## Background
A company that runs gait-therapy rooms in hospitals under contract builds its own equipment. It needs a powered leg exoskeleton on a wheeled lifting frame. The machine holds adults upright after a stroke or spinal injury and moves their legs while they walk over the floor. One therapist attends.

## Goals
- Carry a patient of 85 kg (850 N) entirely when the legs give way, whether the weight hangs from the trunk or seat or rests on the forearms.
- Fit legs of 400 to 450 mm from hip to knee and 370 to 430 mm from knee to ankle, with the thighs' middles 220 to 270 mm apart. One therapist fits a patient in 10 minutes, without tools.
- Move each hip from 15° back to 95° forward, and each knee from straight to 100°. Each gives 45 N m continuously, 120 N m for a second, and 100°/s.
- Let the pelvis rise and fall by 40 mm in walking.
- Raise a seated patient, whose hip joints are 600 mm above the floor, by 400 mm within 40 s. If power fails, the therapist must be able to let the patient down.

## Constraints
- 50 machines a year, at no more than €30,000 each for parts and work.
- Mass: 80 kg at most.
- Supply: 48 V, 200 W on average, for 2 hours without a mains lead.
- It passes ward doors of 1,200 mm clear width.
- Indoor use on level floors; surfaces are wiped with disinfectant.
- IEC 80601-2-78 applies.
- The maker has a general workshop for machining, sheet metal, welding, printing and electronics. Suppliers offer castings, forgings, extrusions, mouldings, springs, gears, sewn goods, heat treatment and coatings.

## Design

## A patient who hangs ahead of the frame

The patient needs free floor below and ahead, so the weight overhangs whatever carries it. The hip axes lie 565 mm ahead of the lift's guide rods, and the forearm pads about 650 mm. The pads are the worst case: 850 N × 0.65 m = 553 N m. Carriage and legs add an estimated 223 N m, which makes about 775 N m.

The base is a U, open to the front. Its castors swivel 923 mm apart lengthwise, and the hips lie 278 mm behind the front pair, so the load falls inside the wheels.

| Question | Chosen | Rejected, and why |
|---|---|---|
| Upright | Two 60 × 60 × 2.5 posts with a top beam | One post of that tube. In a stumble at twice the patient's weight it takes (2 × 553 + 223) N m / 10,100 mm³ = 132 MPa, and welded 6061 bears about 110 |
| Lift | Ball screw with a brake | Self-locking screw: without power it has to be cranked down |
| Guide rods | Hollow, 25 × 14 | Solid 25: 11% stiffer, but 2.1 kg more for the pair |
| Ankles | Sprung | Driven: two more gear sets and motors to pay for. Each drive's bought parts weigh 1.3 kg and put 12 N m on the hip of a long leg held level |
| Leg length | Motor slides with keys | Hand clamps: the therapist would hold each leg's weight while opening four of them |

## Lifting without bending the screw

Each rod takes half of the 775 N m through two ball bushes 136 mm apart. At the top of the travel the lower bush stands 672 mm up a span of 858.5 mm. The rod there sees 388 × 672 / 858.5 = 304 N m, or 220 MPa at a section modulus of 1,383 mm³. Tempered C60E of this diameter yields at 520 MPa or more. A bush takes 388 / 0.136 = 2.9 kN of its 6.7. The rods stand in spherical bearings, so their holders take no moment.

Under a patient the carriage tips by an estimated 1 to 2.4 degrees, far more than a ball nut tolerates. The nut's block therefore rocks on two trunnions, whose acetal shoes slide fore and aft in a fork on the carriage.

The brake is keyed to the screw itself, so it holds even if the coupling fails. Raising its lever frees the screw, to let the patient down.

## Letting the pelvis bob

Each hip arm hangs on a block that slides on two 20 mm rods, 12 mm down and 38 mm up. Two springs under each block are 53 mm compressed at rest and give 2 × 2.8 N/mm × 53 = 297 N. Arm and leg weigh 158 N; the rest relieves the patient. The back plate rides on a sprung rail with the same travel, so trunk and hips move together.

A hand crank turns a screw with left and right threads, and sets both hips at once.

## One drive for four joints

The cost aim decides this: hips and knees share one drive, so 200 alike are built a year. A frameless motor turns a 100 to 1 strain wave gear, and a crossed roller bearing carries the link. A spoked steel disc between gear and bracket carries strain gauges that measure the torque. There is no joint brake; the seat sling holds the patient when power fails.

| Axis | Needed | Available |
|---|---|---|
| Hip, knee, steady | 45 N m | Motor 0.75 × 100 × 70% = 52, rated 50; gear 67 |
| Hip, knee, peak | 120 N m | Motor 2.1 × 100 × 70% = 147; gear 157 |
| Gear's four output dowels | 147 N m | 147 / (4 × 0.015 m) = 2,450 N each, 195 MPa in shear; hardened pins break above 700 |
| Lift | 850 + 530 = 1,380 N | 2.7 N m × 2π × 0.9 / 5 mm = 3.05 kN |
| Lift brake | 1,380 N × 5 mm / 2π × 0.9 = 1.0 N m | 2 N m |
| Leg slide, standing still | 850 N on one leg | Holds 2,500 N |

## Legs that grow by 100 mm

In each link a 36 × 20 mm bar slides in two acetal guides. A geared nut runs along a spindle that passes right through it, so 100 mm of stroke fits in the short housing. Thighs go from 385 to 485 mm and shanks from 345 to 445. The inward current is limited, so that the closing gap presses with an estimated 140 N at most.

Cuffs have a stiff shell on one side and a soft flap on the other, closed by a ratchet. Feet close with ratchets too, and the harness with buckles and a belt on hook tape.

## Pieces, materials and processes

| Pieces | Material | Process, and what it asks |
|---|---|---|
| Base rails, cross member | S355 tube | Sawn and welded; the closed cross member needs a vent |
| Posts, beam | 6061 tube | Sawn and welded; fixing holes drilled afterwards |
| Box, screw guard | 5052 sheet | Laser-cut and folded |
| Carriage plate, float plates | 6061 | Laser-cut, then drilled |
| Carriage and float blocks | 6061 | Milled; seats open from the ends |
| Link trays | 6061 | Hollowed from plate; drive and guide seats cut in one set-up |
| Hip arms, hip hangers, knee brackets, slide bars | 7075 | Milled |
| Drive housings | 7075 | Turned, with seats that centre them |
| Torque disc | 42CrMo4 | Turned, milled, hardened, ground |
| Slide guides | Acetal | Milled |
| Link covers | PC-ABS | Moulded; even 2 mm walls |
| Rail caps, corner covers, stop housings, pendant holder, soles | PA12 | Sintered; no mould |
| Harness, straps | Fabric | Cut and sewn |

The four covers are identical, and 200 a year can bear a mould. Most other plastic housings number 50 to 100 a year, so they are printed; so are the small cable outlets.

## Bought parts, boards and looms

Castors, screws, rods, bearings, gears, motors, brake, battery, computer, pendant and buckles are bought. The 48 V, 10 Ah battery lies low between the posts with the main board. Two stop buttons face the therapist behind the posts. Each has two contacts, and each channel opens its own relay.

One cable for both legs rises inside the left post and hangs in a loop to the carriage. A plug on each hip arm parts the leg from the frame. Every link has its own servo board on a CAN bus, so few wires cross a joint.

## Building and servicing

1. Weld base and portal, drill the portal, coat both; fit castors and bolt them together.
2. Build the carriage. Bolt the ball nut into its block, add the shoes, and slide all into the fork from behind.
3. Thread the carriage on its rods over the deck, add motor and box, and set this lift between the posts.
4. Build four drives, screw them into their trays, join the legs and hang them.
5. Lay the looms, then close covers and fit cuffs and harness.

For service a leg comes off at its plug, a cable clip and its hip screws. A link cover is held by four screws.

## Check against the brief

| Target | Verdict |
|---|---|
| 850 N on trunk, seat or forearms | **Missed** at the trunk, which needs leg loops to hang by; seat and forearms to be tested under a proof load. By calculation the rods reach 220 MPa of 520, and 376 in a stumble at twice the weight. The arm tubes then reach 2 × 425 N × 411 mm / 1,047 mm³ = 334 MPa at their sockets, so tubes and socket welds have to be worked out against their materials before that test |
| Thigh 400–450, shank 370–430 mm | Met: 385–485 and 345–445 |
| Thighs 220–270 mm apart | Met: 190–300 |
| Fitted in 10 minutes, no tools | To be tested |
| Hip −15° to 95°, knee 0 to 100° | Met joint by joint: −21° to at least 99°, and −2° to 112°. Missed with the hip back and the knee well bent together, as a foot can then reach the frame |
| 45 and 120 N m, 100°/s | Peak and speed met by the parts' ratings: 147 N m; 120°/s at the hip, 150 at the knee. The steady 45 isn't shown: the parts are rated 50, but heat under the closed covers is to be tested |
| Pelvis 40 mm | Met: 50 |
| Lift 400 mm from 600 within 40 s | Met: hips travel from 530 to 1,095 mm; 400 / 15 = 27 s |
| Let down without power | Not shown yet: with the brake lever raised, 1.0 N m turns the screw back, but it must also turn the dead motor and its gears. That and the speed of descent are to be tested |
| €30,000 | Not costed; the parts list and the work have yet to be priced. Shared drives, sprung ankles, printed housings and a single cover mould serve it |
| 80 kg | **Missed**: about 92 kg estimated |
| 2 h at 200 W, 48 V | Met with a new battery: 480 Wh for 400. Below 83% of its capacity it must be replaced; the machine's draw, estimated at 192 W, has to be measured |
| 1,200 mm doors | Met: 1,056 over the front castors' pedals, turned outward |
| Disinfectant; IEC 80601-2-78 | **Missed** at the knee slots, which can pinch a finger, and where the thigh cover can meet the arm support; the rest to be tested |

The model still shows the 92 kg machine, without the leg loops, knee guards and shorter hip stop grooves asked for below.

Weak spots that remain:
- The wide portal costs much of the excess mass. I ask the buyer: may the machine weigh 92 kg, since it rolls? If not, base, lift and legs have to be redrawn lighter before release, as well as portal and carriage, and their strength worked out again.
- The harness has no leg loops; the seat sling does their job, and slackens when the hips are set narrower. It then sinks by an estimated 30 mm at most, so the therapist draws it tight at its ladder locks, which can lift it by 60. Before release the harness must get two leg loops, buckled to the corset, that hold the patient at every width; they take up some of the 10 minutes. Their path past the groin has to be worked out and tried, since the thigh cuffs swing up to the belt there as the hips bend; so has the hold of the corset's four screws under 850 N.
- The float springs' preload can't be adjusted.
- Shanks over 445 mm, usual above about 1.80 m of height, don't fit.
- The gaps at the links' ends and the knee slots have no guards; the knee slot remains a pinch point, which closes from 22 mm with the leg straight to 6 at the full bend. Before release a flexible guard on each knee bracket must keep fingers out of it through the whole bend, and the 140 N at the links' ends has to be measured. The guard's shape and rubber have to be found by trial: it must give by 16 mm and not be drawn in.
- With the hip fully back and the knee well bent, a foot can reach the frame behind. The controller therefore reads the length slides, and shortens the push-off so that the heel stays clear. I ask the buyer whether both bends are ever needed at once; if so, the frame must stand farther behind the hips.
- Beyond 99° of hip flexion the thigh cover can meet the arm support, so the controller goes slowly there. That doesn't remove the pinch: the hip's stop groove, drawn to 108°, must be shortened to end before 99°, which still leaves the 95° needed.
- A straight leg held level needs an estimated 100 N m, which the drive gives only briefly. How long has to be measured along with the heat, and the controller must lower the leg in time.
- Once a float rises 25 mm, its springs no longer carry the whole leg.

design.py (build123d, millimetres) builds the pieces and their assembly, and ends with product, the parts list, where each made piece names the folder of its shop programs. Its other words: bodies: what moves as one, the first standing still; joins: how the copies of a body hold; joints: a tree, each at 0 in the pose drawn; stops: copies that meet at the end of a range; couples: gears, screws, belts and cables; rolls: how it runs on the floor; springs: their two ends; order: each copy with the way it comes from, and how far; show: about six seconds of the product at work; along: threaded on before the wire is fixed; slings: cloth or cord fast to two bodies; bends: pressed aside as the other moves; carries: the load of its use; yearly: how many are made in a year; spec: the ratings, loads, sizes and flows of such a product; drives: what moves each axis; tools: tool points with their payload; harnesses: wires and cables with their ends, holds and runs, cut to length. Part 1 of 6:

FILE: design.py
"""Gait training exoskeleton on a wheeled lifting frame. The patient faces -y; +x is the robot's left."""
import math
from collections import namedtuple
from contextlib import contextmanager

from build123d import *


Tube = namedtuple("Tube", "w h wall r")
Band = namedtuple("Band", "thick wide flat ahead behind corner")  # a strip: its flat middle, then (angle up or down, inside radius, straight, the edges that it tapers to) each way
Cuff = namedtuple("Cuff", "radius high middle stiff_front")

LEFT, RIGHT = 1, -1
SIDES = {LEFT: "left", RIGHT: "right"}
PX, NX, PY, NY, PZ, NZ = (1, 0, 0), (-1, 0, 0), (0, 1, 0), (0, -1, 0), (0, 0, 1), (0, 0, -1)
PITCH = {3: 0.5, 4: 0.7, 5: 0.8, 6: 1, 8: 1.25, 10: 1.5}
CLEAR = {3: 3.4, 4: 4.5, 5: 5.5, 6: 6.6, 8: 9, 10: 11}  # ISO 273, medium
CAP_HEAD = {3: 5.5, 4: 7, 5: 8.5, 6: 10, 8: 13}  # ISO 4762, class 12.9; all screws in metal go in with medium thread lock
BUTTON_HEAD = {3: 5.7, 4: 7.6, 5: 9.5, 6: 10.5, 8: 14}  # ISO 7380, class 10.9
SHOULDER_SCREW = {8: (6, 11, 13, 5.5)}  # ISO 7379: thread and its length, head and its height
CLINCH_HOLE = 5.4  # self-clinching nut M4
RIVET_NUT_HOLE, RIVET_NUT_HEAD = 7, 1  # blind rivet nut M5
TEE_NUT = {4: (5.4, 4.5, 15, 1), 6: (7.4, 8, 19, 1.5)}  # barrel and its length, flange and its thickness
TEE_HOLE = {thread: size[0] + 0.1 for thread, size in TEE_NUT.items()}
LEAD_IN = 0.5
SLIP = 0.04  # a spigot is so much under its bore
PRESS, BEARING_GRIP, BEARING_PLAY = 0.06, 0.005, 0.02  # bearings are tight on their shafts (k5), and slide into their housings (G7)
DOWEL = (5, 12)  # ISO 2338, in reamed holes


def grid(xs, ys, zs):
    many = lambda v: v if isinstance(v, (tuple, list)) else (v,)
    return [(x, y, z) for x in many(xs) for y in many(ys) for z in many(zs)]


def both(half, middle=0):
    return (middle - half, middle + half)


def ring(circle, angles, z, start=0):
    """Points on a bolt circle: so many evenly spaced, or at the listed angles."""
    angles = [start + 360 * k / angles for k in range(angles)] if isinstance(angles, int) else angles
    return [(circle / 2 * math.cos(math.radians(a)), circle / 2 * math.sin(math.radians(a)), z) for a in angles]


def level(spots, z):
    return [(p[0], p[1], z) for p in spots]


# ---- Base
RAIL, CROSS = Tube(40, 70, 1.5, 6), Tube(100, 70, 1.5, 6)  # walls
RAIL_X, RAIL_Y, RAIL_Z = 430, (-915, 110), (145, 215)
RAIL_CAP_LONG, RAIL_CAP_ROUND, RAIL_CAP_PLUG = 50, 44, 20
RAIL_CAP_PLAY = 0.35  # on each side of the plug, for the scatter of the raw tube and the print; epoxy paste fills it
CORNER_WALL, CORNER_GAP, CORNER_FRONT, CORNER_REACH, CORNER_GUSSET = 3, 0.3, 178, 150, 48
CASTOR_Y, CASTOR_PAD, CASTOR_HOLES = (-878, 45), (76, 100, 6), (both(28), both(38))
CASTOR_TOP, CASTOR_PLATE, CASTOR_NECK = RAIL_Z[0] - CASTOR_PAD[2], 4, 121
WHEEL_D, WHEEL_X, TYRE, TRAIL = 100, (19, 39), 6, 25
PEDAL_ROOT, PEDAL_W = TRAIL + 30, 16
POST_SEAT, POST_FOOT, POST_STUDS, STUD_LONG = (122, 94, 6), (132, 84, 10), (both(48), both(24)), 26  # the seat is welded to the cross member's two corners

# ---- Portal
POST, BEAM = Tube(60, 60, 2.5, 5), Tube(60, 70, 4, 5)  # walls
POST_X, POST_Y = 296, -25
POST_Z = (RAIL_Z[1] + POST_SEAT[2] + POST_FOOT[2], 1452)
POST_FRONT, POST_BACK = both(POST.h / 2, POST_Y)
POST_INNER = POST_X - POST.w / 2
BEAM_Z = 1415
BEAM_UNDER, BEAM_TOP = both(BEAM.h / 2, BEAM_Z)
BEAM_COVER, BEAM_COVER_AT, BEAM_COVER_SCREWS = (298, 46, 3), (171, 1431), (61, 305)
BEAM_HATCH_X, BEAM_HATCH_Z, BEAM_HATCH_D = (-205, -110, 110, 205), 1427, 24  # for drawing the looms in
POST_WAY_D, LOOM_HOLE_D, LOOM_HOLE_Z = 36, 25, 455
POST_SLOT, POST_SLOT_W = [(280, 503), (304, 503), (304, 489)], 10  # a cable way in each post's front
LOOM_GLAND = (168, -20)
HANDLE_X, HANDLE_Z, HANDLE_D, HANDLE_WALL, HANDLE_LONG = 303, 1122, 25, 3, 140
STOP_X, STOP_BOX, STOP_BOX_Z, STOP_SCREW_Z, STOP_WALL = 305, (42, 28), (1262, 1448), (1285, 1370), 2.5
SOCKET_AT, PLUG_LONG = (-235, 1398), 30
PENDANT, PENDANT_X, PENDANT_CUP, PENDANT_FLOOR, PENDANT_SCREW = (76, 28, 130), 205, 50, 7, 22
CORD_D, CORD_COIL, CORD_PITCH = 4.5, 15, 6.5
CORD_PATH = [(-225, 1387), (-147, 1377), (-51, 1386), (-15, 1414), (49, 1496), (100, 1557), (160, 1586)]

# ---- Lift
# The two rods carry the whole overhang in bending. They are thick-walled shafts, quenched and tempered before their skin is hardened
ROD_X, ROD_Y, ROD_D, ROD_BORE = 222, -35, 25, 14
PIVOT_D, PIVOT_BALL, PIVOT_WIDE, PIVOT_H, ROD_WAY_D = 42, 35.5, (20, 16), 11, 30  # ISO 12240-1, GE25: widths of inner and outer ring
PIVOT_SEAT = 41.97  # 42 P7: the outer ring is pressed in
HOLDER_X, HOLDER_Y, HOLDER_Z = (184, POST_INNER), (-76, -10), (503, 577)
HOLDER_MID, HOLDER_FLANGE = sum(HOLDER_Z) / 2, (54, 8, 58)
HOLDER_SCREWS = (both(14, POST_X), both(17, HOLDER_MID))
HOLDER_EAR, HOLDER_EAR_THICK = (155, 553), 6  # takes a screw of the box's front
DECK_X, DECK_Y, DECK_Z = 240, (-62, 20), (HOLDER_Z[0] - 12, HOLDER_Z[0])
DECK_MID, DECK_SCREWS, DECK_END_SCREWS = sum(DECK_Z) / 2, (196, (-50, -22)), (-42, 6)
DECK_WINDOWS, DECK_WINDOW_W, DECK_CLIP_X = ((-162, -78), (56, 94), (146, 182)), 62, 32
DECK_RIB = (372, 6, 15)  # length, width and depth: one under each long edge carries the screw's thrust to the rod holders
BUMPER_D, BUMPER_H = 42, 12
ROD_HEAD, ROD_HEAD_SCREW, ROD_TOP = (64, 36, 13), 23, BEAM_UNDER - RIVET_NUT_HEAD
SCREW_D, SCREW_LEAD, SCREW_Z, JOURNAL_D = 20, 5, (545, 1367), 15
TOP_BEARING_D, TOP_BEARING_FLOAT = 32, 1.5  # the bearing follows the screw down as the deck gives
SUPPORT_PILOT, SUPPORT_CIRCLE, SUPPORT_FLANGE, SUPPORT_SLEEVE, LOCK_NUT_Z = 40, 50, 15, 17, -23  # FK15 support unit
# The brake is keyed to the screw itself, which turns back with 1 N m under patient, carriage and legs
BRAKE_D, BRAKE_H, BRAKE_PLATE, BRAKE_CIRCLE, BRAKE_ANGLES, BRAKE_HUB_D = 76, 37, 10, 66, (30, 150, 270), 26
BRAKE_Z = DECK_Z[1] + SUPPORT_FLANGE + BRAKE_PLATE
RELEASE_Z, RELEASE_D, RELEASE_LONG, RELEASE_ANGLE = BRAKE_Z + 20, 6, 160, 5  # lifting the lever lets the patient down
NUT_D, NUT_CIRCLE, NUT_ANGLES, NUT_FLANGE, NUT_FLANGE_D, NUT_FLATS = 36, 47, (45, 90, 135, 225, 270, 315), 10, 58, 44  # DIN 69051 nut 20 x 5
MOTOR_PILLAR, MOTOR_PILLARS, MOTOR_SLEEVE_D = 60, (both(46), both(24, POST_Y)), 45
LIFT_MOTOR_Z = DECK_Z[0] - MOTOR_PILLAR
COUPLING, COUPLING_HUB, SPIDER, MOTOR_SHAFT = (12, 30, 35), 11, (10, 10), 22  # jaw coupling size 14: each shaft ends with its hub, 13 from the other; the spider's bore and thickness
COUPLING_Z, COUPLING_SCREW_Z = LIFT_MOTOR_Z + MOTOR_SHAFT - COUPLING_HUB, (5, 30)
SHAFT_KEY, COUPLING_KEY, BRAKE_KEY = (4, 12, 2.5), (4, 10, 2.5), (5, 20, 3)  # DIN 6885 A: width, length, and depth in the shaft
LIFT_KEY_Z = {"motor": COUPLING_Z + 4.5, "screw": COUPLING_Z + COUPLING[2] - 4.5, "brake": SCREW_Z[0] - 13}
TOP_BLOCK, TOP_TAB, TOP_BLOCK_SCREWS, TOP_TAB_SCREW, TOP_TAB_FOOT = (52, 16), (38, 12, 74), (both(19), -7), 1425, both(10)
TAB_BACK = POST_FRONT - RIVET_NUT_HEAD
BEAM_NUTS = grid([x for middle in both(ROD_X) for x in both(ROD_HEAD_SCREW, middle)], ROD_Y, BEAM_UNDER) + grid(*TOP_BLOCK_SCREWS, BEAM_UNDER)
GUARD_HALF, GUARD_FRONT, GUARD_Z, GUARD_SCREW = 36, -36, (580, 1378), 14
GUARD_SCREW_Z, GUARD_CLIP_X, GUARD_CLIP_Z = (DECK_MID, BEAM_UNDER - TOP_BLOCK[1] / 2), 4, (610, 900, 1170)
SHEET, PANEL, BEND_R = 1.5, 1.2, 2  # the box's tray; its front and back, and the screw guard
SHEET_BREAK = 0.3  # the panels' cut edges are brushed so far on both faces before they are folded

# ---- Electrics box
BOX_X, BOX_Y, BOX_Z = DECK_X + SHEET, (-66, 98), (376, HOLDER_Z[1])
BOX_LIP, BOX_LIP_FOOT, BOX_GAP = 22, 8, 0.5
PANEL_SCREW_X, FRONT_SCREW_Z, REAR_SCREW_Z, GUARD_NOTCH = 229, (409, 488), (409, 550), (38, 36)
BATTERY, BATTERY_AT, BATTERY_EARS, BATTERY_EAR = (136, 146, 72), (-146, 16), (both(76), both(50)), 4.5
MAIN_BOARD, MAIN_BOARD_AT, MAIN_BOARD_HOLES, STANDOFF_H = (156, 136), (142, 16), ((-72, 0, 72), (-62, -10, 62)), 10
MAIN_SOCKETS = {"J1": (-58, 34), "J2": (66, 30), "J3": (62, 46), "J4": (60, -22), "J5": (60, -38), "J6": (-65, -30), "J7": (22, 19), "J8": (-60, 12), "J9": (54, -54), "J10": (-56, 52), "J11": (-67, 2)}
COMPUTER, COMPUTER_AT, COMPUTER_EARS = (90, 66, 34), (-120, -21), both(52)
RESISTOR_AT, RESISTOR_EARS = (120, -21), ((-20, -11), (20, 11))
SWITCH_AT, CHARGE_AT = (36, 530), (70, 530)  # in the left wall
BOARD = 1.6

# ---- Carriage: heights count from its middle
CARRIAGE_Z, CARRIAGE_HALF, CARRIAGE_Y, CARRIAGE_H = 1025, 359, (-100, -88), 75
BUSH_Z = (-73, 127)  # over the blocks' end plates; the bushes' middles lie 136 apart
CARRIAGE_WINDOWS = ((48, 112), (126, 190), (270, 326))
LIFT_RANGE = (HOLDER_Z[1] + BUMPER_H - CARRIAGE_Z - BUSH_Z[0], ROD_TOP - ROD_HEAD[2] - BUMPER_H - CARRIAGE_Z - BUSH_Z[1])
LIMIT_Z = (CARRIAGE_Z + LIFT_RANGE[0] - 16, CARRIAGE_Z + LIFT_RANGE[1] + 16)
BUSH_HALF, BUSH_FOOT, LIFT_BUSH, BUSH_SCREWS = 24, 24, (ROD_D, 40, 58), (both(14), both(58))  # ISO 10285, series 3
BUSH_PLATE, BUSH_PLATE_SCREWS = 3, ((-18.5, -18.5), (18.5, 18.5))
BUSH_ENDS = (BUSH_Z[0] + BUSH_PLATE, BUSH_Z[1] - BUSH_PLATE)
# The nut stays true to its screw while the carriage tips under a patient: its block rocks on trunnions, in two greased shoes that slide in the bracket's fork
NUT_BRACKET, NUT_BRACKET_SCREWS = (30, -3, 20), (both(17), both(12))
NUT_BLOCK_H, TRUNNION_D, TRUNNION_PLAY = 30, 10, 0.1
SHOE_LONG, SHOE_FLANGE, SHOE_PLAY, SHOE_R = 7.5, (20, 1.5), 0.2, 2
FORK_HALF, FORK_ROOT = NUT_FLATS / 2 + SHOE_FLANGE[1] + SHOE_PLAY, -NUT_FLANGE_D / 2 - 4
FORK_SLOT, FORK_SLOT_END = 14, -6  # its width, and the middle of its round end
# The limit switches stand in the guard's left flange and face the nut bracket's side
LIMITS, LIMIT_GAP, LIMIT_LONG = grid(GUARD_HALF, -10, LIMIT_Z), 1.5, 28
LIMIT_REACH = GUARD_HALF - NUT_BRACKET[0] - LIMIT_GAP
DOWEL_SLOT, DOWEL_SEAT = (DOWEL[0] + 1, DOWEL[0] + SLIP), DOWEL[1] / 2 + 2  # length and width; depth of a dowel's hole or slot
END_BLOCK, END_SCREW_Z, END_RECESS = (30, 80), both(25), (28, 6)
END_X = CARRIAGE_HALF - END_BLOCK[0] / 2
WIDTH_Y, WIDTH_ROD_Z, WIDTH_ROD_D, WIDTH_LEAD, WIDTH_RANGE = -150, both(50), 20, 4, (-45, 10)
WIDTH_BLOCK, WIDTH_SCREWS, WIDTH_BUSH = (45, 18, 20), (both(30), both(13)), (20, 23, 16.5, 30, 1.5)
WIDTH_NUT_SCREW, COLLAR_W, CRANK_X, CRANK_PIN, CRANK_R = both(12), 14, CARRIAGE_HALF + 2, 7, 100
SMALL_BUSH = (10, 12, 7, 18, 1)  # bore, outside, length, flange and its thickness
LOOM_CLIP, TOP_CLIP_X, ARM_CLIP_Y = (50, 61), (-225, -60, 225), (-320, -480)
STRUT_THICK, STRUT_END, STRUT_END_Z, STRUT_SCREW_Z = 16, -448, (-57, 123), (-64, -38, 38, 64)

# ---- Floats and hip arms: x counts from the float's middle
FLOAT_X, FLOAT_HALF, FLOAT_H, FLOAT_PLATE_Y, FLOAT_FRONT = 245, 57, 135, (-190, -178), -253
FLOAT_BAR_H, FLOAT_BAR_SCREWS, FLOAT_BAR_SINK = 24, (-46, 0, 46), 12
FLOAT_BAR_Z = FLOAT_H - FLOAT_BAR_H / 2
FLOAT_ROD_X, FLOAT_ROD_Y, FLOAT_BUSH = both(28), -223, (20, 32, 45)  # ISO 10285, series 3; 89 apart, the worst takes 1.55 kN of its 4 with a patient of 85 kg in the sling
FLOAT_BLOCK, FLOAT_BLOCK_Z = (48, 19), (-68, 66)
FLOAT_ROOM = FLOAT_H - FLOAT_BAR_H
SEAT_D, SEAT_H, BUFFER_D, BUFFER_H, BUFFER_SUNK = 38, 3, 16, (31, 7), 2
FLOAT_RANGE = (BUFFER_H[0] - FLOAT_ROOM - FLOAT_BLOCK_Z[0], FLOAT_ROOM - BUFFER_H[1] - FLOAT_BLOCK_Z[1])
# Two springs lift each float with 300 N as drawn, at 5.6 N a millimetre. Arm and leg weigh 158 N, so both floats take 100 to 390 N off a walking patient.
FLOAT_SPRING = dict(wire=2.5, outer=33, active_coils=5, free_length=90, fitted_length=FLOAT_ROOM + FLOAT_BLOCK_Z[0] - 2 * SEAT_H)
ARM_FLANGE, ARM_FLANGE_Z, ARM_SCREWS = (32, 12), (-30, 40), (both(20), (-19, 3, 25))
ARM_HALF, ARM_TOP, ARM_END = 10, 37, -566
TONGUE, TONGUE_Y, TONGUE_Z, TONGUE_SCREW_Y, HANGER_SCREW = (18, 28), (-634, -470), -5, (-550, -516, -482), 20

# ---- Arm supports: x runs along the tube
SUPPORT_AT, SUPPORT_SPLAY, SUPPORT_DROOP = (315, -192, 1090), 4, 3
LUG_THICK, LUG_R, SOCKET_D, SOCKET_LONG, SOCKET_FLOOR, SOCKET_SCREW, SOCKET_PINCH = 12, 27, 40, 84, 6, 26, 77
ARM_TUBE_D, ARM_TUBE_WALL, ARM_TUBE_END = 32, 1.5, 577
PAD_BLOCK, PAD_BLOCK_AT, PAD_BLOCK_TOP, PAD_WINDOW, PAD_SCREW, PAD_POCKET_FLOOR = (70, 24), 495, 34, (27, 18), 49, 21
COLLAR_D, COLLAR_LONG, COLLAR_LUG, COLLAR_SLIT, COLLAR_SCREW = 42, 22, (33, 11), 2, (25, both(5.5))  # a split clamp, half on the arm tube and half on the grip
LEVER_STUD = 20
GRIP_D, GRIP_WALL, SLEEVE_D = 28.575, 2, 38  # 1 1/8 inch tube
GRIP_START, SLEEVE_START, GRIP_BEND_AT, GRIP_R, GRIP_ANGLE, GRIP_RISE = 470, 588, 668, 75, 75, 135
FOREARM_SHELL = Band(4, 216, 36, [(65, 34, 26)], [(65, 34, 26)], 24)
FOREARM_CUSHION = Band(12, 228, 36, [(65, 22, 33)], [(65, 22, 33)], 30)

# ---- Torso harness
BACK_PLATE_THICK, BACK_PLATE = 6, [(84, -72, 20), (84, 80, 40), (138, 150, 30), (138, 222, 20)]
CORSET_SCREWS = (both(20), (-54, 18))
BACK_WINDOWS = (((32, 72), (-58, 30)), ((22, 72), (108, 208)))  # the web between the upper two carries the stop
# The back plate rides on a sprung slide with the floats' travel, so that trunk and hips rise and fall together
BACK_RAIL, BACK_RAIL_PITCH, BACK_SLIDE_H = (15, 10), 40, 16  # miniature profile rail, size 15
BACK_RAIL_SCREW_Z = [sum(STRUT_END_Z) / 2 + k * BACK_RAIL_PITCH for k in range(-2, 3)]
RUNNER, RUNNER_Z, RUNNER_SCREWS, RUNNER_THREAD = (32, 42, 12), (-19, 59), (both(12.5), both(10)), 5
BACK_STOP, BACK_STOP_SCREW, BACK_BUFFER = (32, 64, 10), both(9), (8.5, 16, 5)
BACK_STOP_HEEL = (10, 10)  # thickness and height: it bears on the plate above the screws when the patient hangs in the harness
BACK_STOP_Z, BACK_STOP_HALF = STRUT_END_Z[1] + BACK_BUFFER[2] - FLOAT_RANGE[0], STRUT_THICK / 2 + 2
BACK_GUARD, BACK_GUARD_SCREWS = (42, 70, 2), (27, 44)  # a cheek on each side of the stop overlaps the strut, and keeps fingers out
BACK_BOLT, BACK_BOLT_Y = (8, FLOAT_RANGE[1] - FLOAT_RANGE[0] + BACK_STOP[2] + 2 * BACK_BUFFER[2]), -411
BACK_SPRING_Y, BACK_SPRING_SEATS = -428, (55, 3)
BACK_SPRING = dict(wire=1, outer=10, active_coils=30, free_length=115, fitted_length=sum(BACK_SPRING_SEATS) + BACK_STOP_Z - STRUT_END_Z[1])  # carries plate and harness
BACK_Y = STRUT_END - BACK_SLIDE_H - BACK_PLATE_THICK
BACK_PAD, BACK_PAD_Z = (150, 165, 10), 1168
CORSET, CORSET_Z = Band(5, 140, 130, [(90, 98, 55), (30, 98, 30)], [(90, 98, 55), (30, 98, 30)], 0), 1008
WEBBING, BUCKLE_BAR, LIP, BUCKLE_REACH = 2, 4, 5, 8  # a buckle's bars lie so much more than half the webbing's width from its middle
SEWN_EYE = [(190, BUCKLE_BAR / 2, 21)]  # folded back round a bar and bar-tacked; its lap is drawn short
# The belt is sewn to the corset's left wing, goes through a loop on the right wing and is laid back on hook tape; belt and corset are faced with loop pile. It takes waists of 740 to 1100.
BELT_W, BELT_Z, BELT_Y, BELT_R, BELT_LAP, BELT_BACK = 50, 985, -740, 20, 10, 175
BELT_LOOP, BELT_LOOP_AT, HOOK_TAPE = 16, 8.5, (120, BELT_W, BUCKLE_BAR)
HARNESS_FRONT = BELT_Y - HOOK_TAPE[2] - WEBBING
SHOULDER_STRAP = Band(5, 55, 130, [(18, 153, 130), (122, 68, 135), (40, 63, 50)], [], 0)
SHOULDER_X, SHOULDER_Z, SHOULDER_LEAN, SHOULDER_SCREWS = 103, 1127, 6, (79, 101)
SHOULDER_W, SHOULDER_BUCKLE = 38, -55  # each shoulder strap parts at its buckle, and is drawn tight by the tail that hangs from it
CHEST_W, CHEST_Z, CHEST_TAIL, ADJUSTER_EYE = 25, 1135, (40, 26), 31  # a tail's length, and how far aside it ends
CHEST_X = SHOULDER_X + (CHEST_Z - SHOULDER_Z) * math.tan(math.radians(SHOULDER_LEAN))
STRAP_TAIL, TAIL_FOOT, TAIL_EYE = (200, 78), -170, [(-180, WEBBING + HOOK_TAPE[2] / 2, 55), (-20, 3, 21)]  # its eye slides on the belt
# The seat sling swings on a bolt in each hip arm, and carries the patient when the legs don't. A standing patient's seat pushes it back as drawn, clear of the stride.
# Each end runs through a ladder lock, by which the seat is set from 70 lower to 60 higher
SLING_PIVOT, SLING_SWING, SLING_DROP, SLING_FLAT, SLING_SLOPE, SLING_R, SLING_W, SLING_TAIL = (-540, 18), 30, 230, 180, 68, (80, 40), 50, 110
SLING_BOLT, SLING_BAR, SLING_BAR_AT, SLING_TAB, SLING_PLAY, SEAT_PAD = (8, 10), 8, 22, (14, 6), 0.1, (6, 110)
SLING_LOCK_H, SLING_SEAT = SLING_BAR + 2 * WEBBING + 1, SLING_BOLT[1] - SLING_TAB[1] - SLING_PLAY

# ---- Legs. In a link x runs down it from its upper joint, and z outward from the tray's inner face.
LEG_X, HIP_Y, HIP_Z = 268, -600, 893
THIGH, SHANK, ANKLE_H = 395, 380, 120
POSE = {LEFT: (12, 11), RIGHT: (-1, 9)}  # flexion of hip and knee
HIP_RANGE, KNEE_RANGE, TOES_DOWN, TOES_UP = (-21, 108), (-2, 112), 25, 15  # the controller reads the length slides, and shortens the push-off so that the heel clears the cross member
STROKE, THIGH_OUT, SHANK_OUT = 100, 10, 35  # the length slides, and how far each stands out
LINK_OUTLINE = [(-64, 22, 22), (0, 72, 26), (44, 66, 40), (218, 66, 14), (247, 47, 14), (284, 43, 9)]  # x, half width, corner radius
LINK_END = LINK_OUTLINE[-1][0]
TRAY_H, TRAY_WALL, TRAY_FLOOR, TRAY_SEAM = 28, 4, 4, 0.5  # the side's inner half stands back, and leaves a seam that runs out at the lower end
COVER_H, COVER_SLOPE, COVER_WALL, INSET_THICK = 72, 2.4, 2, 1.5
COVER_ROWS = [(0, 0), (0.3, 1), (0.6, 2.8), (0.86, 8.5), (1, 22)]  # share of the height, and how far the wall has leant in
COVER_SCREWS, COVER_PILLAR, COVER_BOSS = [(x, y) for x in (53, 208) for y in both(52)], 40, (4, 7.6)
INSET_HEAD, INSET_WING, INSET_TIP, HUB_DISC_D = 33, (28, 31, 11), (137, 13), 60
KEY_X, KEY_D = (174, 200), 13
BAR_W, BAR_Z, BAR_TOP, ROD_END = 36, (10, 30), 64, 287  # the last two with the slide drawn in
BAR_MID, BAR_SCREW = sum(BAR_Z) / 2, both(11)
GUIDE_X, GUIDE_LONG, GUIDE_HALF, GUIDE_EAR, GUIDE_SEAT, GUIDE_TOP, GUIDE_SCREW, GUIDE_PLAY = (168, 265), 20, 25, 38, 18, 37, both(32), 0.15
BAR_STOP_X, BAR_STOP_BOSS = 244, 14  # a screw in the tray's floor reaches into the bar's pocket, and ends the slide both ways
BRIDGE_THICK = 4
# The length drive is a geared nut at the link's lower end. Its spindle doesn't turn: 133 long, it passes right through the gearbox into a tube behind,
# and at full stroke still fills the nut
ACTUATOR_Z, SPINDLE_D, SPINDLE_LONG, SPINDLE_NUT_X, GEARBOX_X, TAIL_TUBE = 55, 10, 133, (255, 271), (248, 276), (14, 99)
ACTUATOR_MOTOR, ACTUATOR_CAN, GEARBOX_SCREWS = (19, 68), (27.5, 46), [(12.5, 47), (-12.5, 47), (-12.5, 63)]
ANCHOR_X, ANCHOR_TOP, ANCHOR_WALL, ANCHOR_SCREWS = (GEARBOX_X[0] - 22, GEARBOX_X[0]), 40, 8, (both(6, GEARBOX_X[0] - 11), both(32))
SERVO_BOARD, SERVO_X, SERVO_HOLES, SPACER_H = (72, 112), 99, (both(30), both(51)), 8
SERVO_SOCKETS = {"J1": (27, 33), "J2": (27, -33), "J3": (-29, 27), "J4": (-30, -10), "J5": (31, -6), "J6": (19, 0), "J7": (25, 3), "J8": (-30.5, -24)}
CABLE_D, CABLE_Y, CABLE_Z, CABLE_SLOT, OUTLET_X, OUTLET_SCREW = 6, 28, -17.2, (86, 122, 11), (62, 125), (80, 112)
GLAND_X, GLAND_Z = 190, 16
BRACKET_Z, BRACKET_R, BRACKET_NECK, BRACKET_CLIP = (-13, -2), 46, 22, 66
JOINT_CAP, LEAD_HOLE_D, GAUGE_LEAD_D = (CABLE_D, 86, 1), 12, 2.3
# A lug milled on each bracket's neck runs in a closed groove of the tray, too narrow for a finger. A runaway at full speed strikes with 7.1 kN:
# 125 MPa in the lug, and 190 on the groove's end
STOP_CIRCLE, STOP_LUG, STOP_LUG_ANGLE, STOP_GROOVE = 104.4, (5.6, 6.6), 5, (6, 7)  # widths and depths in the tray; the angle from the lug's middle to the centres of its ends
SHELF_X, SHELF_OUT = (ROD_END + THIGH_OUT - THIGH, ROD_END + THIGH_OUT - THIGH + 12), 65
HANGER_HEAD, HANGER_HALF, HANGER_OUT = (-160, -100), 32, 21
CUFF_X, CUFF_AXIS, CUFF_FOOT_SCREW, CUFF_SCREW = 90, -128, both(50), ((-30, 0, 30), both(9))
CUFF_BRIDGE, CUFF_LEG, CUFF_SADDLE = (16, 13), 14, 72
CUFF_ARM, CUFF_ARM_Z, CUFF_ARM_SCREWS, CUFF_ARM_TIP = 12, (-126, 14), (-51, -22), -120
# The thigh's shell lies behind the leg and the shank's before it; the rest of each cuff is soft, and takes thighs to 190 across and calves of 300 to 420 round
THIGH_CUFF, SHANK_CUFF = Cuff(90, 92, 172, False), Cuff(70, 92, 110, True)
CUFF_FLAT, CUFF_WALL, CUFF_PAD, CUFF_FLAP, CUFF_SHORT_WING = 30, 4, 7, 23, (30, 18)
CUFF_BOLTS = both(34)  # the soft part is bolted to each wing's tip where it leaves the shell: 215 N a bolt at the hip's peak torque
KNEE_PAD, KNEE_PAD_X = Band(8, 160, CUFF_FLAT, [(52, 18, 36, -50, 50)], [(52, 18, 36, -50, 50)], 20), 75
RATCHET_BASE, LADDER_SLOPE, LADDER_EYE, LADDER_PITCH = 5, 40, 9, 3.5
LADDER, INSTEP_LADDER = Band(2, 18, 125, [(LADDER_SLOPE, 20, 27)], [], 8), Band(2, 18, 68, [], [], 0)
SHANK_LADDER = LADDER._replace(flat=80, ahead=[(90, SHANK_CUFF.radius - CUFF_FLAT / 2 - CUFF_WALL, 38)])
ANKLE_LUG, ANKLE_LUG_SCREW = (20, 14), both(8)
ANKLE_LUG_X = ROD_END + SHANK_OUT + ANKLE_LUG[0] / 2 - SHANK
ANKLE_PIN_D, ANKLE_FLOOR, ANKLE_CAP, ANKLE_HEAD = 10, 21, (26, 3), (-56, 30)
# One spring behind the pin lifts the toes: 4 N m with the foot square, and 0.25 more for each degree that it drops
ANKLE_SPRING, ANKLE_SPRING_Y, ANKLE_POCKET = dict(wire=2.8, outer=14, active_coils=13, free_length=68.5, fitted_length=62.5), 21, 63
STIRRUP_HALF, STIRRUP_R, STIRRUP_WAIST, STIRRUP_SCREW, STIRRUP_CLIP = 18, 25, (44, 11), both(11), 66

# ---- Joint drive, all of it
OUTPUT_BEARING, BEARING_Z, INNER_CIRCLE, OUTER_CIRCLE = (35, 95), (3, 18), 45, 83
FLEX_Z, FLEX_BOSS, FLEX_CIRCLE, FLEX_BORE = 26, 5.3, 30, 20
FLEX_DOWEL, FLEX_DOWELS = (4, 12), ring(FLEX_CIRCLE, 4, FLEX_Z - 7, 22.5)  # alone, they carry the peak torque at 195 MPa
SPLINE_D, SPLINE_Z, SPLINE_CIRCLE, WAVE_TOP, WAVE_BORE = 85, (47.8, 57.8), 75, 63, 11
HOUSING_D, HOUSING_PILOT, HOUSING_FLANGE, HOUSING_WAIST, HOUSING_FLATS, HOUSING_TOP = 102, (100, 14), (118, 24), (91, 40), 128, 52
PILOT_RELIEF = 0.3  # the tray's bore is so much deeper than the housing's pilot is long: only the flange bears
MOUNT_CIRCLE, MOUNT_ANGLES, MOTOR_CIRCLE, CAP_CIRCLE = 110, (0, 55, 90, 180, 270, 305), 95, 77
STATOR_D, STATOR_Z, ROTOR_BORE = 70, (68, 78), 40
MOTOR_D, MOTOR_FLANGE_TOP, CAP_Z = 84, 65, (84.5, 87.5)
STATOR_SEAT, CAP_HUB_D, CAP_LIP, CAP_ROOF = STATOR_D + 0.05, 31, (67.2, 80.5), 83.5
ROTOR_BEARING, ROTOR_BEARING_Z, WAVE_WASHER = (10, 19, 5), (70, 77), (14.5, 18.7, 1)
SHAFT_Z, SHAFT_BORE, SHAFT_SEAT, KEY_Z = (44.5, 85), 4.6, 14, 55.5
SHIELD, SHIELD_Z, MOTOR_LEADS, LEADS_NOTCH = 0.5, 62, 25, (7, 77.5)
DISC_D, DISC_CIRCLE, DISC_Z, SPOKES, SPOKE, SPOKE_R, SPOKE_SLOT = 86, 76, (-3, 2), 8, 3.5, (21, 32), 3.1
FELT = 2.5  # squeezed by a fifth between bracket and tray
BRACKET_WELL, GAUGE_RING, GAUGE_TAB = (56, -6.5), (53, 61, 0.3), 13
# The joint's magnet stands clear of the shaft, which is not magnetic. The rotor's ring has the motor's 20 poles, so that its field is nil on the axis.
# The rotor's sensor lies 2 outside the ring's rim, where 46 mT turn in its plane; the joint's magnet adds under 3.
ENCODER_ROD_D, ENCODER_ROD_Z, JOINT_MAGNET, ROTOR_MAGNET = 4, (BEARING_Z[1] - 3, 85.3), (2, 6, 3), (22, 30, 4)
ROTOR_MAGNET_Z, ROTOR_SENSOR_R = 86, ROTOR_MAGNET[1] / 2 + 2
ENCODER_BOARD, ENCODER_HOLES, ENCODER_GAP, ENCODER_SOCKET = ((-26, 54), 22), (-21, 23), 3, (50.5, 0)

# ---- Feet: the origin lies on the tread, under the ankle axis
FOOT_X, TREAD, SOLE_TOP, FOOT_PLATE, INSOLE = 150, 3, 15, 8, 3
HEEL_Y, HEEL_R, BALL_HALF, TOE_Y, ROCKER_Y = 20, 50, 58, -190, -130
FOOT_TOP, FOOT_TAB, TAB_ROOT, TAB_HALF = SOLE_TOP + FOOT_PLATE, LEG_X + BAR_MID - FOOT_X, (-46, 10), 30
SOLE_SCREWS, SENSOR_Y, SENSOR_D, SENSOR_TAIL = (both(30), (-96, 12)), (-122, 34), 30, (103, -20)
FOOT_WINDOWS = (((21, 45), (-160, -105)), ((-45, -21), (-160, -105)), ((9, 40), (-87, -60)), ((-40, -9), (-87, -48)), ((-40, -9), (-38, 2)))
HEEL_WING = [(90, HEEL_R - 2, 20, 4, 46)]
HEEL_CUP, HEEL_SCREW_ANGLES, EDGE_SCREW_Z = Band(2, 92, 4, HEEL_WING, HEEL_WING, 8), (12, 42), SOLE_TOP + FOOT_PLATE / 2
HEEL_CUP_Z = SOLE_TOP - 3 + HEEL_CUP.wide / 2
TOE_STRAP, TOE_STRAP_R, TOE_STRAP_Y, TOE_STRAP_Z = (3, 28, 24), 24, -112, (6, 94)
TOE_SPARE_Y = -134  # a second pair of screws takes the toe strap for a long shoe
INSTEP_STRAP, INSTEP_AT, INSTEP_LEAN = Band(RATCHET_BASE, 38, 24, [(90, HEEL_R - 10, 18)], [(90, HEEL_R - 10, 46)], 12), (-53, 122), 64
INSTEP_CROWN, INSTEP_SCREW, STRAP_WASHER = Pos(0, *INSTEP_AT) * Rot(INSTEP_LEAN, 0, 0), 77, 1


# ---- Features that many pieces share

CUT = Mode.SUBTRACT
UPWARD = (Align.CENTER, Align.CENTER, Align.MIN)


def block(x, y, z, mode=Mode.ADD):
    """A box between two values on each axis."""
    with Locations(tuple(sum(span) / 2 for span in (x, y, z))):
        Box(*(abs(b - a) for a, b in (x, y, z)), mode=mode)


def boss(spots, way, d, length, mode=Mode.ADD):
    with Locations(*[Plane(origin=p, z_dir=way).location for p in spots]):
        Cylinder(d / 2, length, align=UPWARD, mode=mode)


def drill(spots, way, d, depth):
    boss(spots, way, d, depth, CUT)


def tap(spots, way, thread, depth):
    """Blind tapped holes; the core hole goes three pitches deeper."""
    drill(spots, way, thread, depth)
    drill(spots, way, thread - PITCH[thread], depth + 3 * PITCH[thread])


def counterbore(spots, way, thread, depth, sink):
    drill(spots, way, CLEAR[thread], depth)
    drill(spots, way, CAP_HEAD[thread] + 1, sink)


def lead_in(spots, way, d):
    """Chamfers the mouths of bores."""
    with Locations(*[Plane(origin=p, z_dir=way).location for p in spots]):
        Cone(d / 2 + LEAD_IN, d / 2 - LEAD_IN, 2 * LEAD_IN, align=UPWARD, mode=CUT)


def key_form(key, shaft_d, z, mode=Mode.ADD):
    """A parallel key, or its seat, on the +y side of a shaft along z."""
    wide, long, sunk = key
    prism("y", rounded(both(wide / 2), both(long / 2, z), wide / 2 - 0.01), (shaft_d / 2 - sunk, shaft_d / 2 - sunk + wide), mode)


def keyway(key, bore, span):
    block(both(key[0] / 2), (0, bore / 2 + key[0] - key[2] + 0.3), span, CUT)


def outline(corners):
    """A sketch through (u, v) or (u, v, corner radius)."""
    if sum(a[0] * b[1] - b[0] * a[1] for a, b in zip(corners, corners[1:] + corners[:1])) < 0:
        corners = corners[::-1]
    stops = []
    for before, at, after in zip(corners[-1:] + corners, corners, corners[1:] + corners[:1]):
        here, radius = Vector(at[:2]), sum(at[2:])
        back, onward = ((Vector(other[:2]) - here).normalized() for other in (before, after))
        reach = radius / math.tan(math.radians(back.get_angle(onward)) / 2)
        stops.append((here + back * reach, here + onward * reach, -back))
    with BuildSketch() as sketch:
        with BuildLine():
            for (start, end, way), (following, _, _) in zip(stops, stops[1:] + stops[:1]):
                if (end - start).length > 1e-6:
                    TangentArc(start, end, tangent=way)
                Line(end, following)
        make_face()
    return sketch.sketch


def symmetric(half):
    """The outline of which these corners are the half at +v."""
    return outline(half + [(c[0], -c[1], *c[2:]) for c in half[::-1]])


def rounded(u, v, radius):
    with BuildSketch() as sketch:
        with Locations((sum(u) / 2, sum(v) / 2)):
            RectangleRounded(abs(u[1] - u[0]), abs(v[1] - v[0]), radius)
    return sketch.sketch


def hexagon(flats):
    with BuildSketch() as sketch:
        RegularPolygon(flats / 2, 6, major_radius=False)
    return sketch.sketch


def prism(axis, sketch, span, mode=Mode.ADD):
    """Extrudes a sketch between two values on an axis. The sketch's u and v are the other two axes, in their order."""
    low, high = sorted(span)
    plane, way = {"x": (Plane.YZ.offset(low), PX), "y": (Plane.XZ.offset(-low), PY), "z": (Plane.XY.offset(low), PZ)}[axis]
    extrude(plane * sketch, high - low, dir=way, mode=mode)


def turned(corners):
    """Revolves (radius, z) or (radius, z, chamfer) about z."""
    points = []
    for before, at, after in zip(corners[-1:] + corners, corners, corners[1:] + corners[:1]):
        here = Vector(at[:2])
        points += [tuple(here + (Vector(other[:2]) - here).normalized() * at[2])[:2] for other in (before, after)] if len(at) > 2 else [at]
    revolve(Plane.XZ * outline(points), Axis.Z)


def box_tube(axis, tube, middle, span):
    for less, mode in ((0, Mode.ADD), (tube.wall, CUT)):
        prism(axis, rounded(both(tube.w / 2 - less, middle[0]), both(tube.h / 2 - less, middle[1]), tube.r - less), span, mode)


def plate(size, radius):
    prism("z", rounded(both(size[0] / 2), both(size[1] / 2), radius), (0, size[2]))


def angle_section(corner, legs, thick=SHEET):
    """The section of one bend in sheet: its outside corner, and how far the two legs reach from it."""
    (u, v), (du, dv) = corner, (math.copysign(thick, leg) for leg in legs)
    return outline([(u, v, BEND_R + thick), (u + legs[0], v), (u + legs[0], v + dv), (u + du, v + dv, BEND_R), (u + du, v + legs[1]), (u, v + legs[1])])


def break_rim(panel):
    """Breaks the cut outline of a folded panel on both faces."""
    folds = panel.faces().filter_by(GeomType.CYLINDER).edges().filter_by(GeomType.LINE)
    skins = panel.faces().filter_by(lambda face: any(edge in folds for edge in face.edges()))
    chamfer([edge for edge in skins.edges() if edge not in folds], SHEET_BREAK)


def bend_centre(band, angle, radius):
    return (0, 0, radius + band.thick if angle > 0 else -radius)


def past_bend(band, at, angle, radius):
    centre = Pos(*bend_centre(band, angle, radius))
    return at * centre * Rot(0, -angle, 0) * centre.inverse()


def other_way(turns, more=0):
    """The same bends toward a strip's other face; more widens them, for a strip that lies round the first."""
    return [(-angle, radius + more, *rest) for angle, radius, *rest in turns]


def straight_start(band, count):
    """The place on a strip's outer face where the straight after so many bends ahead begins."""
    at, straight = Location(), band.flat / 2
    for angle, radius, following, *_ in band.ahead[:count]:
        at, straight = past_bend(band, at * Pos(straight, 0, 0), angle, radius), following
    return at

def strip(band):
    """A bent strip: its middle lies on z = 0 along x, and a positive angle curls it up."""
    block(both(band.flat / 2), both(band.wide / 2), (0, band.thick))
    for way, turns in ((1, band.ahead), (-1, band.behind)):
        at, (low, high) = Rot(0, 0, 90 - 90 * way) * Pos(band.flat / 2, 0, 0), both(band.wide / 2)
        for k, (angle, radius, straight, *edges) in enumerate(turns, 1):
            axis, corner, end = Axis(bend_centre(band, angle, radius), NY if angle > 0 else PY), band.corner * (k == len(turns)), sorted(way * y for y in edges) or (low, high)
            revolve(at * (Plane.YZ * outline([(low, 0), (high, 0), (high, band.thick), (low, band.thick)])), axis.located(at), abs(angle))
            at = past_bend(band, at, angle, radius)
            extrude(at * outline([(0, low), (straight, end[0], corner), (straight, end[1], corner), (0, high)]), band.thick, dir=Plane(at).z_dir)
            at, (low, high) = at * Pos(straight, 0, 0), end


def pierce(place, d, band):
    """A hole through a strip, from a place on its face."""
    with Locations(place):
        Cylinder(d / 2, 2 * band.thick + 2, mode=CUT)


def sleeve(bore, outside, length):
    with BuildPart() as part:
        Cylinder(outside / 2, length, align=UPWARD)
        if bore:
            Hole(bore / 2)
    return part.part


def chamfered_sleeve(bore, outside, length, lead=1):
    with BuildPart() as part:
        turned([(bore / 2, 0), (outside / 2, 0, lead), (outside / 2, length, lead), (bore / 2, length)])
    return part.part


def bent(band):
    with BuildPart() as part:
        strip(band)
    return part.part


def flat(size, radius):
    with BuildPart() as part:
        plate(size, radius)
    return part.part


def other_hand(piece, plane=Plane.YZ):
    with BuildPart() as part:
        add(piece)
        mirror(about=plane, mode=Mode.REPLACE)
    return part.part


# ---- Base

def make_side_rail():
    with BuildPart() as rail:
        box_tube("y", RAIL, (0, RAIL.h / 2), RAIL_Y)
    return rail.part


def make_cross_member():
    with BuildPart() as member:
        box_tube("x", CROSS, (0, CROSS.h / 2), both(RAIL_X - RAIL.w / 2))
        drill([(0, 0, 0)], PZ, 7, CROSS.wall)  # vent for welding
        drill(grid(both(RAIL_X + CASTOR_HOLES[0][0]), CASTOR_Y[1] + CASTOR_HOLES[1][0] - POST_Y, 0), PZ, 7, CROSS.wall)  # room for the tips of two castor screws
    return member.part


def make_castor_pad():
    with BuildPart() as pad:
        plate(CASTOR_PAD, 8)
        drill(grid(*CASTOR_HOLES, 0), PZ, 6, CASTOR_PAD[2])
        prism("z", rounded(both(14), both(40), 8), (0, CASTOR_PAD[2]), CUT)  # for a slot weld
    return pad.part


def make_post_seat():
    with BuildPart() as seat:
        plate(POST_SEAT, 8)
        drill(grid(*POST_STUDS, 0), PZ, 10, POST_SEAT[2])
        prism("z", rounded(both(36), both(32), 8), (0, POST_SEAT[2]), CUT)  # lightening
    return seat.part


def make_rail_cap():
    wall = CORNER_WALL
    with BuildPart() as cap:
        prism("x", outline([(0, 0), (-RAIL_CAP_LONG, 0, RAIL.r + 1), (-RAIL_CAP_LONG, RAIL.h, RAIL_CAP_ROUND), (0, RAIL.h)]), both(RAIL.w / 2))
        fillet([e for e in cap.edges() if abs(e.center().X) > 1 and e.center().Y < -1], RAIL.r)
        plug = RAIL.wall + RAIL_CAP_PLAY
        prism("y", rounded(both(RAIL.w / 2 - plug), (plug, RAIL.h - plug), RAIL.r - plug), (0, RAIL_CAP_PLUG))
        room = plug + wall
        prism("x", outline([(RAIL_CAP_PLUG, room), (room - RAIL_CAP_LONG, room), (room - RAIL_CAP_LONG, RAIL.h - room, RAIL_CAP_ROUND - room), (RAIL_CAP_PLUG, RAIL.h - room)]), both(RAIL.w / 2 - room), CUT)
    return cap.part


def make_corner_cover_left():
    def plan(more, past):
        rail, cross, back = RAIL.w / 2 + more, CROSS.w / 2 + more, RAIL_Y[1] - POST_Y + more
        front, reach = -CORNER_FRONT - past, -CORNER_REACH - past
        return outline([(rail, front), (rail, back, more), (-rail, back, more), (-rail, cross + CORNER_GUSSET / 2, 10), (-rail - CORNER_GUSSET / 2, cross, 10), (reach, cross),
                        (reach, -cross), (-rail - CORNER_GUSSET, -cross, 10), (-rail, -cross - CORNER_GUSSET, 10), (-rail, front)])

    with BuildPart() as cover:
        prism("z", plan(CORNER_GAP + CORNER_WALL, 0), (0, RAIL.h + CORNER_WALL))
        fillet([e for e in cover.edges().group_by(Axis.Z)[-1] if e.center().Y > 1 - CORNER_FRONT and e.center().X > 1 - CORNER_REACH], CORNER_WALL)
        prism("z", plan(CORNER_GAP, 1), (0, RAIL.h), CUT)
        prism("z", rounded(both(POST_SEAT[0] / 2 + 4, POST_X - RAIL_X), both(CROSS.w / 2), 10), (RAIL.h, RAIL.h + CORNER_WALL), CUT)
    return cover.part


def make_corner_cover_right():
    return other_hand(make_corner_cover_left())


# ---- Portal

def make_post_foot():
    with BuildPart() as foot:
        plate(POST_FOOT, 14)
        drill(grid(*POST_STUDS, 0), PZ, CLEAR[10], POST_FOOT[2])
        prism("z", rounded(both(22), both(22), 8), (0, POST_FOOT[2]), CUT)  # drain
    return foot.part


def post(side):
    """Its origin is on the floor, under its middle."""
    across = lambda x: side * (x - POST_X)
    front, back, inner, outward = -POST.h / 2, POST.h / 2, across(POST_INNER), (side, 0, 0)
    with BuildPart() as part:
        box_tube("z", POST, (0, 0), POST_Z)
        drill(grid([across(x) for x in HOLDER_SCREWS[0]], front, HOLDER_SCREWS[1]), PY, RIVET_NUT_HOLE, POST.wall)
        drill([(0, front, HOLDER_MID)], PY, DOWEL[0] + 0.1, POST.wall)
        for ends in zip(POST_SLOT, POST_SLOT[1:]):
            x, z = ((min(v) - POST_SLOT_W / 2, max(v) + POST_SLOT_W / 2) for v in zip(*ends))
            prism("y", rounded([across(v) for v in x], z, POST_SLOT_W / 2 - 0.5), (front, front + POST.wall), CUT)
        drill([(across(BEAM_COVER_SCREWS[1]), front, BEAM_COVER_AT[1])], PY, 4, POST.wall)
        drill(grid(across(STOP_X), back, STOP_SCREW_Z), NY, 4, POST.wall)
        drill([(across(STOP_X), back, BEAM_Z)], NY, 28, POST.wall)
        drill([(inner, 0, BEAM_Z)], outward, POST_WAY_D, POST.wall)
        if side == LEFT:
            drill([(inner, 0, LOOM_HOLE_Z)], outward, LOOM_HOLE_D, POST.wall)
    return part.part


def make_post_left():
    return post(LEFT)


def make_post_right():
    return post(RIGHT)


def make_top_beam():
    front, under = -BEAM.w / 2, -BEAM.h / 2
    with BuildPart() as beam:
        box_tube("x", BEAM, (0, 0), both(POST_INNER))
        drill(grid(both(BEAM_COVER_SCREWS[0]), front, BEAM_COVER_AT[1] - BEAM_Z), PY, 4, BEAM.wall)
        drill(grid(BEAM_HATCH_X, front, BEAM_HATCH_Z - BEAM_Z), PY, BEAM_HATCH_D, BEAM.wall)
        drill([(0, front, TOP_TAB_SCREW - BEAM_Z)], PY, RIVET_NUT_HOLE, BEAM.wall)
        drill([(SOCKET_AT[0], front, SOCKET_AT[1] - BEAM_Z)], PY, 12.2, BEAM.wall)  # the pendant's M12 socket
        drill([(x, y - POST_Y, under) for x, y, _ in BEAM_NUTS], PZ, RIVET_NUT_HOLE, BEAM.wall)
        drill([(LOOM_GLAND[0], LOOM_GLAND[1] - POST_Y, under)], PZ, 16, BEAM.wall)  # M16 x 1.5 gland
        drill(grid(both(PENDANT_SCREW, PENDANT_X), 0, -under), NZ, 4, BEAM.wall)
    return beam.part


def make_beam_cover():
    with BuildPart() as cover:
        plate(BEAM_COVER, 6)
        drill(grid([x - BEAM_COVER_AT[0] for x in BEAM_COVER_SCREWS], 0, 0), PZ, CLEAR[4], BEAM_COVER[2])
    return cover.part


def make_handle_tube():
    return sleeve(HANDLE_D - 2 * HANDLE_WALL, HANDLE_D, HANDLE_LONG)


def make_stop_housing():
    (wide, deep), (low, high), wall = STOP_BOX, (z - BEAM_Z for z in STOP_BOX_Z), STOP_WALL
    screws = grid(0, deep, [z - BEAM_Z for z in STOP_SCREW_Z])
    with BuildPart() as housing:
        prism("y", rounded(both(wide / 2), (low, high), 7), (0, deep))
        fillet(housing.edges().group_by(Axis.Y)[-1], 3)
        prism("y", rounded(both(wide / 2 - wall), (low + wall, high - wall), 4.5), (0, deep - wall), CUT)
        boss(screws, NY, 14, deep)
        drill(screws, NY, CLEAR[4], deep)
        drill(screws, NY, 9, deep - 4)
        drill([(0, deep, 0)], NY, 16.2, wall)  # IEC 60947 16 mm button
    return housing.part


def make_pendant_holder():
    wide, deep = PENDANT[0] / 2 + 0.3, PENDANT[1] / 2 + 0.3
    with BuildPart() as holder:
        prism("z", rounded(both(wide + 3), both(deep + 3), 10), (0, PENDANT_CUP))
        prism("z", rounded(both(wide), both(deep), 7), (PENDANT_FLOOR, PENDANT_CUP), CUT)
        drill(grid(both(PENDANT_SCREW), 0, PENDANT_FLOOR), NZ, CLEAR[4], PENDANT_FLOOR)
        drill(grid(both(PENDANT_SCREW), 0, PENDANT_FLOOR), NZ, 9, 3)
    return holder.part


# ---- Lift

def make_rod_holder_left():
    """Its origin lies on the rod's axis."""
    x, y, half = [v - ROD_X for v in HOLDER_X], [v - ROD_Y for v in HOLDER_Y], HOLDER_Z[1] - HOLDER_MID
    (reach, thick, high), seat, side = HOLDER_FLANGE, POST_FRONT - ROD_Y, x[1] - BOX_GAP
    ear = (HOLDER_EAR[0] - ROD_X, BOX_Y[0] - ROD_Y, HOLDER_EAR[1] - HOLDER_MID)
    with BuildPart() as holder:
        prism("y", outline([(x[0], -half, 3), (side, -half), (side, half), (x[0], half, 3)]), y)
        prism("y", symmetric([(0, half), (side, half), (side, high / 2, 6.5), (x[1] + reach, high / 2, 6)]), (seat - thick, seat))
        prism("y", Pos(0, ear[2]) * symmetric([(ear[0] - 9, 9, 8), (x[0], 9, 6.5), (x[0], 17), (x[0] + 3, 17)]), (ear[1], ear[1] + HOLDER_EAR_THICK))
        drill([ear], PY, 4, HOLDER_EAR_THICK)
        prism("y", rounded((x[0] + 3, side - 5), (-11, half - 7), 11), (y[0] + 6, y[1]), CUT)  # lightening
        for bore, deep in ((PIVOT_SEAT, PIVOT_H + PIVOT_WIDE[1] / 2), (PIVOT_D - 6, 2 * PIVOT_H + 1), (ROD_WAY_D, 2 * half)):
            drill([(0, 0, -half)], PZ, bore, deep)
        lead_in([(0, 0, -half)], PZ, PIVOT_SEAT)
        across, heights = [v - ROD_X for v in HOLDER_SCREWS[0]], [v - HOLDER_MID for v in HOLDER_SCREWS[1]]
        counterbore(grid(across, seat - thick, heights), PY, 5, thick, 4)
        drill(grid(across, seat, heights), NY, 11, RIVET_NUT_HEAD)
        drill([(POST_X - ROD_X, seat - thick, 0)], PY, DOWEL[0], thick)
        tap(grid(DECK_SCREWS[0] - ROD_X, [v - ROD_Y for v in DECK_SCREWS[1]], -half), PZ, 8, 18)
    return holder.part


def make_rod_holder_right():
    return other_hand(make_rod_holder_left())


def make_deck():
    thick, (long, wide, deep) = DECK_Z[1] - DECK_Z[0], DECK_RIB
    with BuildPart() as deck:
        block(both(DECK_X), DECK_Y, both(thick / 2))
        for edge, inward in zip(DECK_Y, (1, -1)):
            block(both(long / 2), (edge, edge + inward * wide), (-thick / 2 - deep, -thick / 2))
        for span in DECK_WINDOWS:
            prism("z", rounded(span, both(DECK_WINDOW_W / 2, sum(DECK_Y) / 2), 9), both(thick / 2), CUT)
        drill([(0, POST_Y, thick / 2)], NZ, SUPPORT_PILOT, thick)
        lead_in([(0, POST_Y, thick / 2)], NZ, SUPPORT_PILOT)
        drill([(x, y + POST_Y, z) for x, y, z in ring(SUPPORT_CIRCLE, 4, thick / 2, 45)], NZ, 5, thick)
        drill(grid(*MOTOR_PILLARS, thick / 2), NZ, CLEAR[5], thick)
        drill(grid(both(DECK_SCREWS[0]), DECK_SCREWS[1], thick / 2), NZ, CLEAR[8], thick)
        drill(grid([COMPUTER_AT[0] + x for x in COMPUTER_EARS], COMPUTER_AT[1], thick / 2), NZ, 4, thick)
        tap([(RESISTOR_AT[0] + x, RESISTOR_AT[1] + y, thick / 2) for x, y in RESISTOR_EARS], NZ, 3, 8)
        tap(grid((*both(GUARD_SCREW), DECK_CLIP_X), DECK_Y[1], 0), NY, 4, 10)
        for side in SIDES:
            tap(grid(side * DECK_X, DECK_END_SCREWS, 0), (-side, 0, 0), 5, 12)
    return deck.part


def make_rod_head():
    with BuildPart() as head:
        plate(ROD_HEAD, 12)
        drill([(0, 0, 0)], PZ, ROD_D, ROD_HEAD[2])
        lead_in([(0, 0, 0)], PZ, ROD_D)
        counterbore(grid(both(ROD_HEAD_SCREW), 0, 0), PZ, 5, ROD_HEAD[2], 6)
        drill([(0, 0, ROD_HEAD[2] / 2)], PY, 6, ROD_HEAD[1])  # for a set screw
    return head.part


def make_bumper():
    return sleeve(ROD_D + 1, BUMPER_D, BUMPER_H)


def make_brake_plate():
    with BuildPart() as part:
        Cylinder(BRAKE_D / 2, BRAKE_PLATE, align=UPWARD)
        Hole(BRAKE_HUB_D / 2 + 1)
        counterbore(ring(SUPPORT_CIRCLE, 4, BRAKE_PLATE, 45), NZ, 5, BRAKE_PLATE, 5.5)
        drill(ring(BRAKE_CIRCLE, BRAKE_ANGLES, 0), PZ, 4, BRAKE_PLATE)
    return part.part


def make_motor_sleeve():
    """It takes the pilots of support unit and motor, and so puts their shafts in line."""
    with BuildPart() as part:
        turned([(SUPPORT_PILOT / 2, 0, LEAD_IN), (MOTOR_SLEEVE_D / 2, 0, 0.3), (MOTOR_SLEEVE_D / 2, MOTOR_PILLAR, 0.3), (SUPPORT_PILOT / 2, MOTOR_PILLAR, LEAD_IN)])
        for z, way in zip(COUPLING_SCREW_Z, (PX, NY)):
            drill([(0, 0, COUPLING_Z - LIFT_MOTOR_Z + z)], way, 9, MOTOR_SLEEVE_D)
    return part.part


def release_slot(y, play):
    """The way of the brake's lever through a sheet whose outer face is at y."""
    tilt = math.radians(RELEASE_ANGLE)
    top = round(RELEASE_Z + (y - POST_Y) * math.tan(tilt) + RELEASE_D / 2 / math.cos(tilt), 1)
    prism("y", rounded(both(RELEASE_D / 2 + 1), (RELEASE_Z - RELEASE_D / 2 - play, top + play), 2.5), (y - PANEL, y), CUT)


def make_top_bearing_block():
    """Its origin is where the screw's axis meets the beam's underside."""
    (wide, thick), front, back = TOP_BLOCK, TAB_BACK - POST_Y, DECK_Y[1] - POST_Y
    with BuildPart() as part:
        block(both(wide / 2), (front, back), (-thick, -RIVET_NUT_HEAD))
        drill([(0, 0, 0)], NZ, TOP_BEARING_D, BEAM_UNDER - SCREW_Z[1] + TOP_BEARING_FLOAT)  # H7: bearing 6002 floats in it
        drill([(0, 0, 0)], NZ, 28, thick)
        counterbore(grid(TOP_BLOCK_SCREWS[0], TOP_BLOCK_SCREWS[1] - POST_Y, -thick), PZ, 5, thick, 8)
        tap(grid(TOP_TAB_FOOT, front, -thick / 2), PY, 5, 10)
        tap(grid(both(GUARD_SCREW), back, -thick / 2), NY, 4, 10)
    return part.part


def tab_screws(y):
    return [(0, y, TOP_TAB_SCREW), *grid(TOP_TAB_FOOT, y, BEAM_UNDER - TOP_BLOCK[1] / 2)]


def make_bearing_tab():
    (wide, thick, high), low = TOP_TAB, BEAM_UNDER - TOP_BLOCK[1]
    with BuildPart() as tab:
        prism("y", outline([(-wide / 2, low, 2), (wide / 2, low, 2), (wide / 2, BEAM_UNDER + high, 12), (-wide / 2, BEAM_UNDER + high, 12)]), (-thick, 0))
        drill(tab_screws(0), NY, CLEAR[5], thick)
    return tab.part


def guard_holes():
    """x, z and diameter of the holes in the guard's web."""
    return [(x, z, CLEAR[4]) for x in both(GUARD_SCREW) for z in GUARD_SCREW_Z] + [(GUARD_CLIP_X, z, CLINCH_HOLE) for z in GUARD_CLIP_Z]
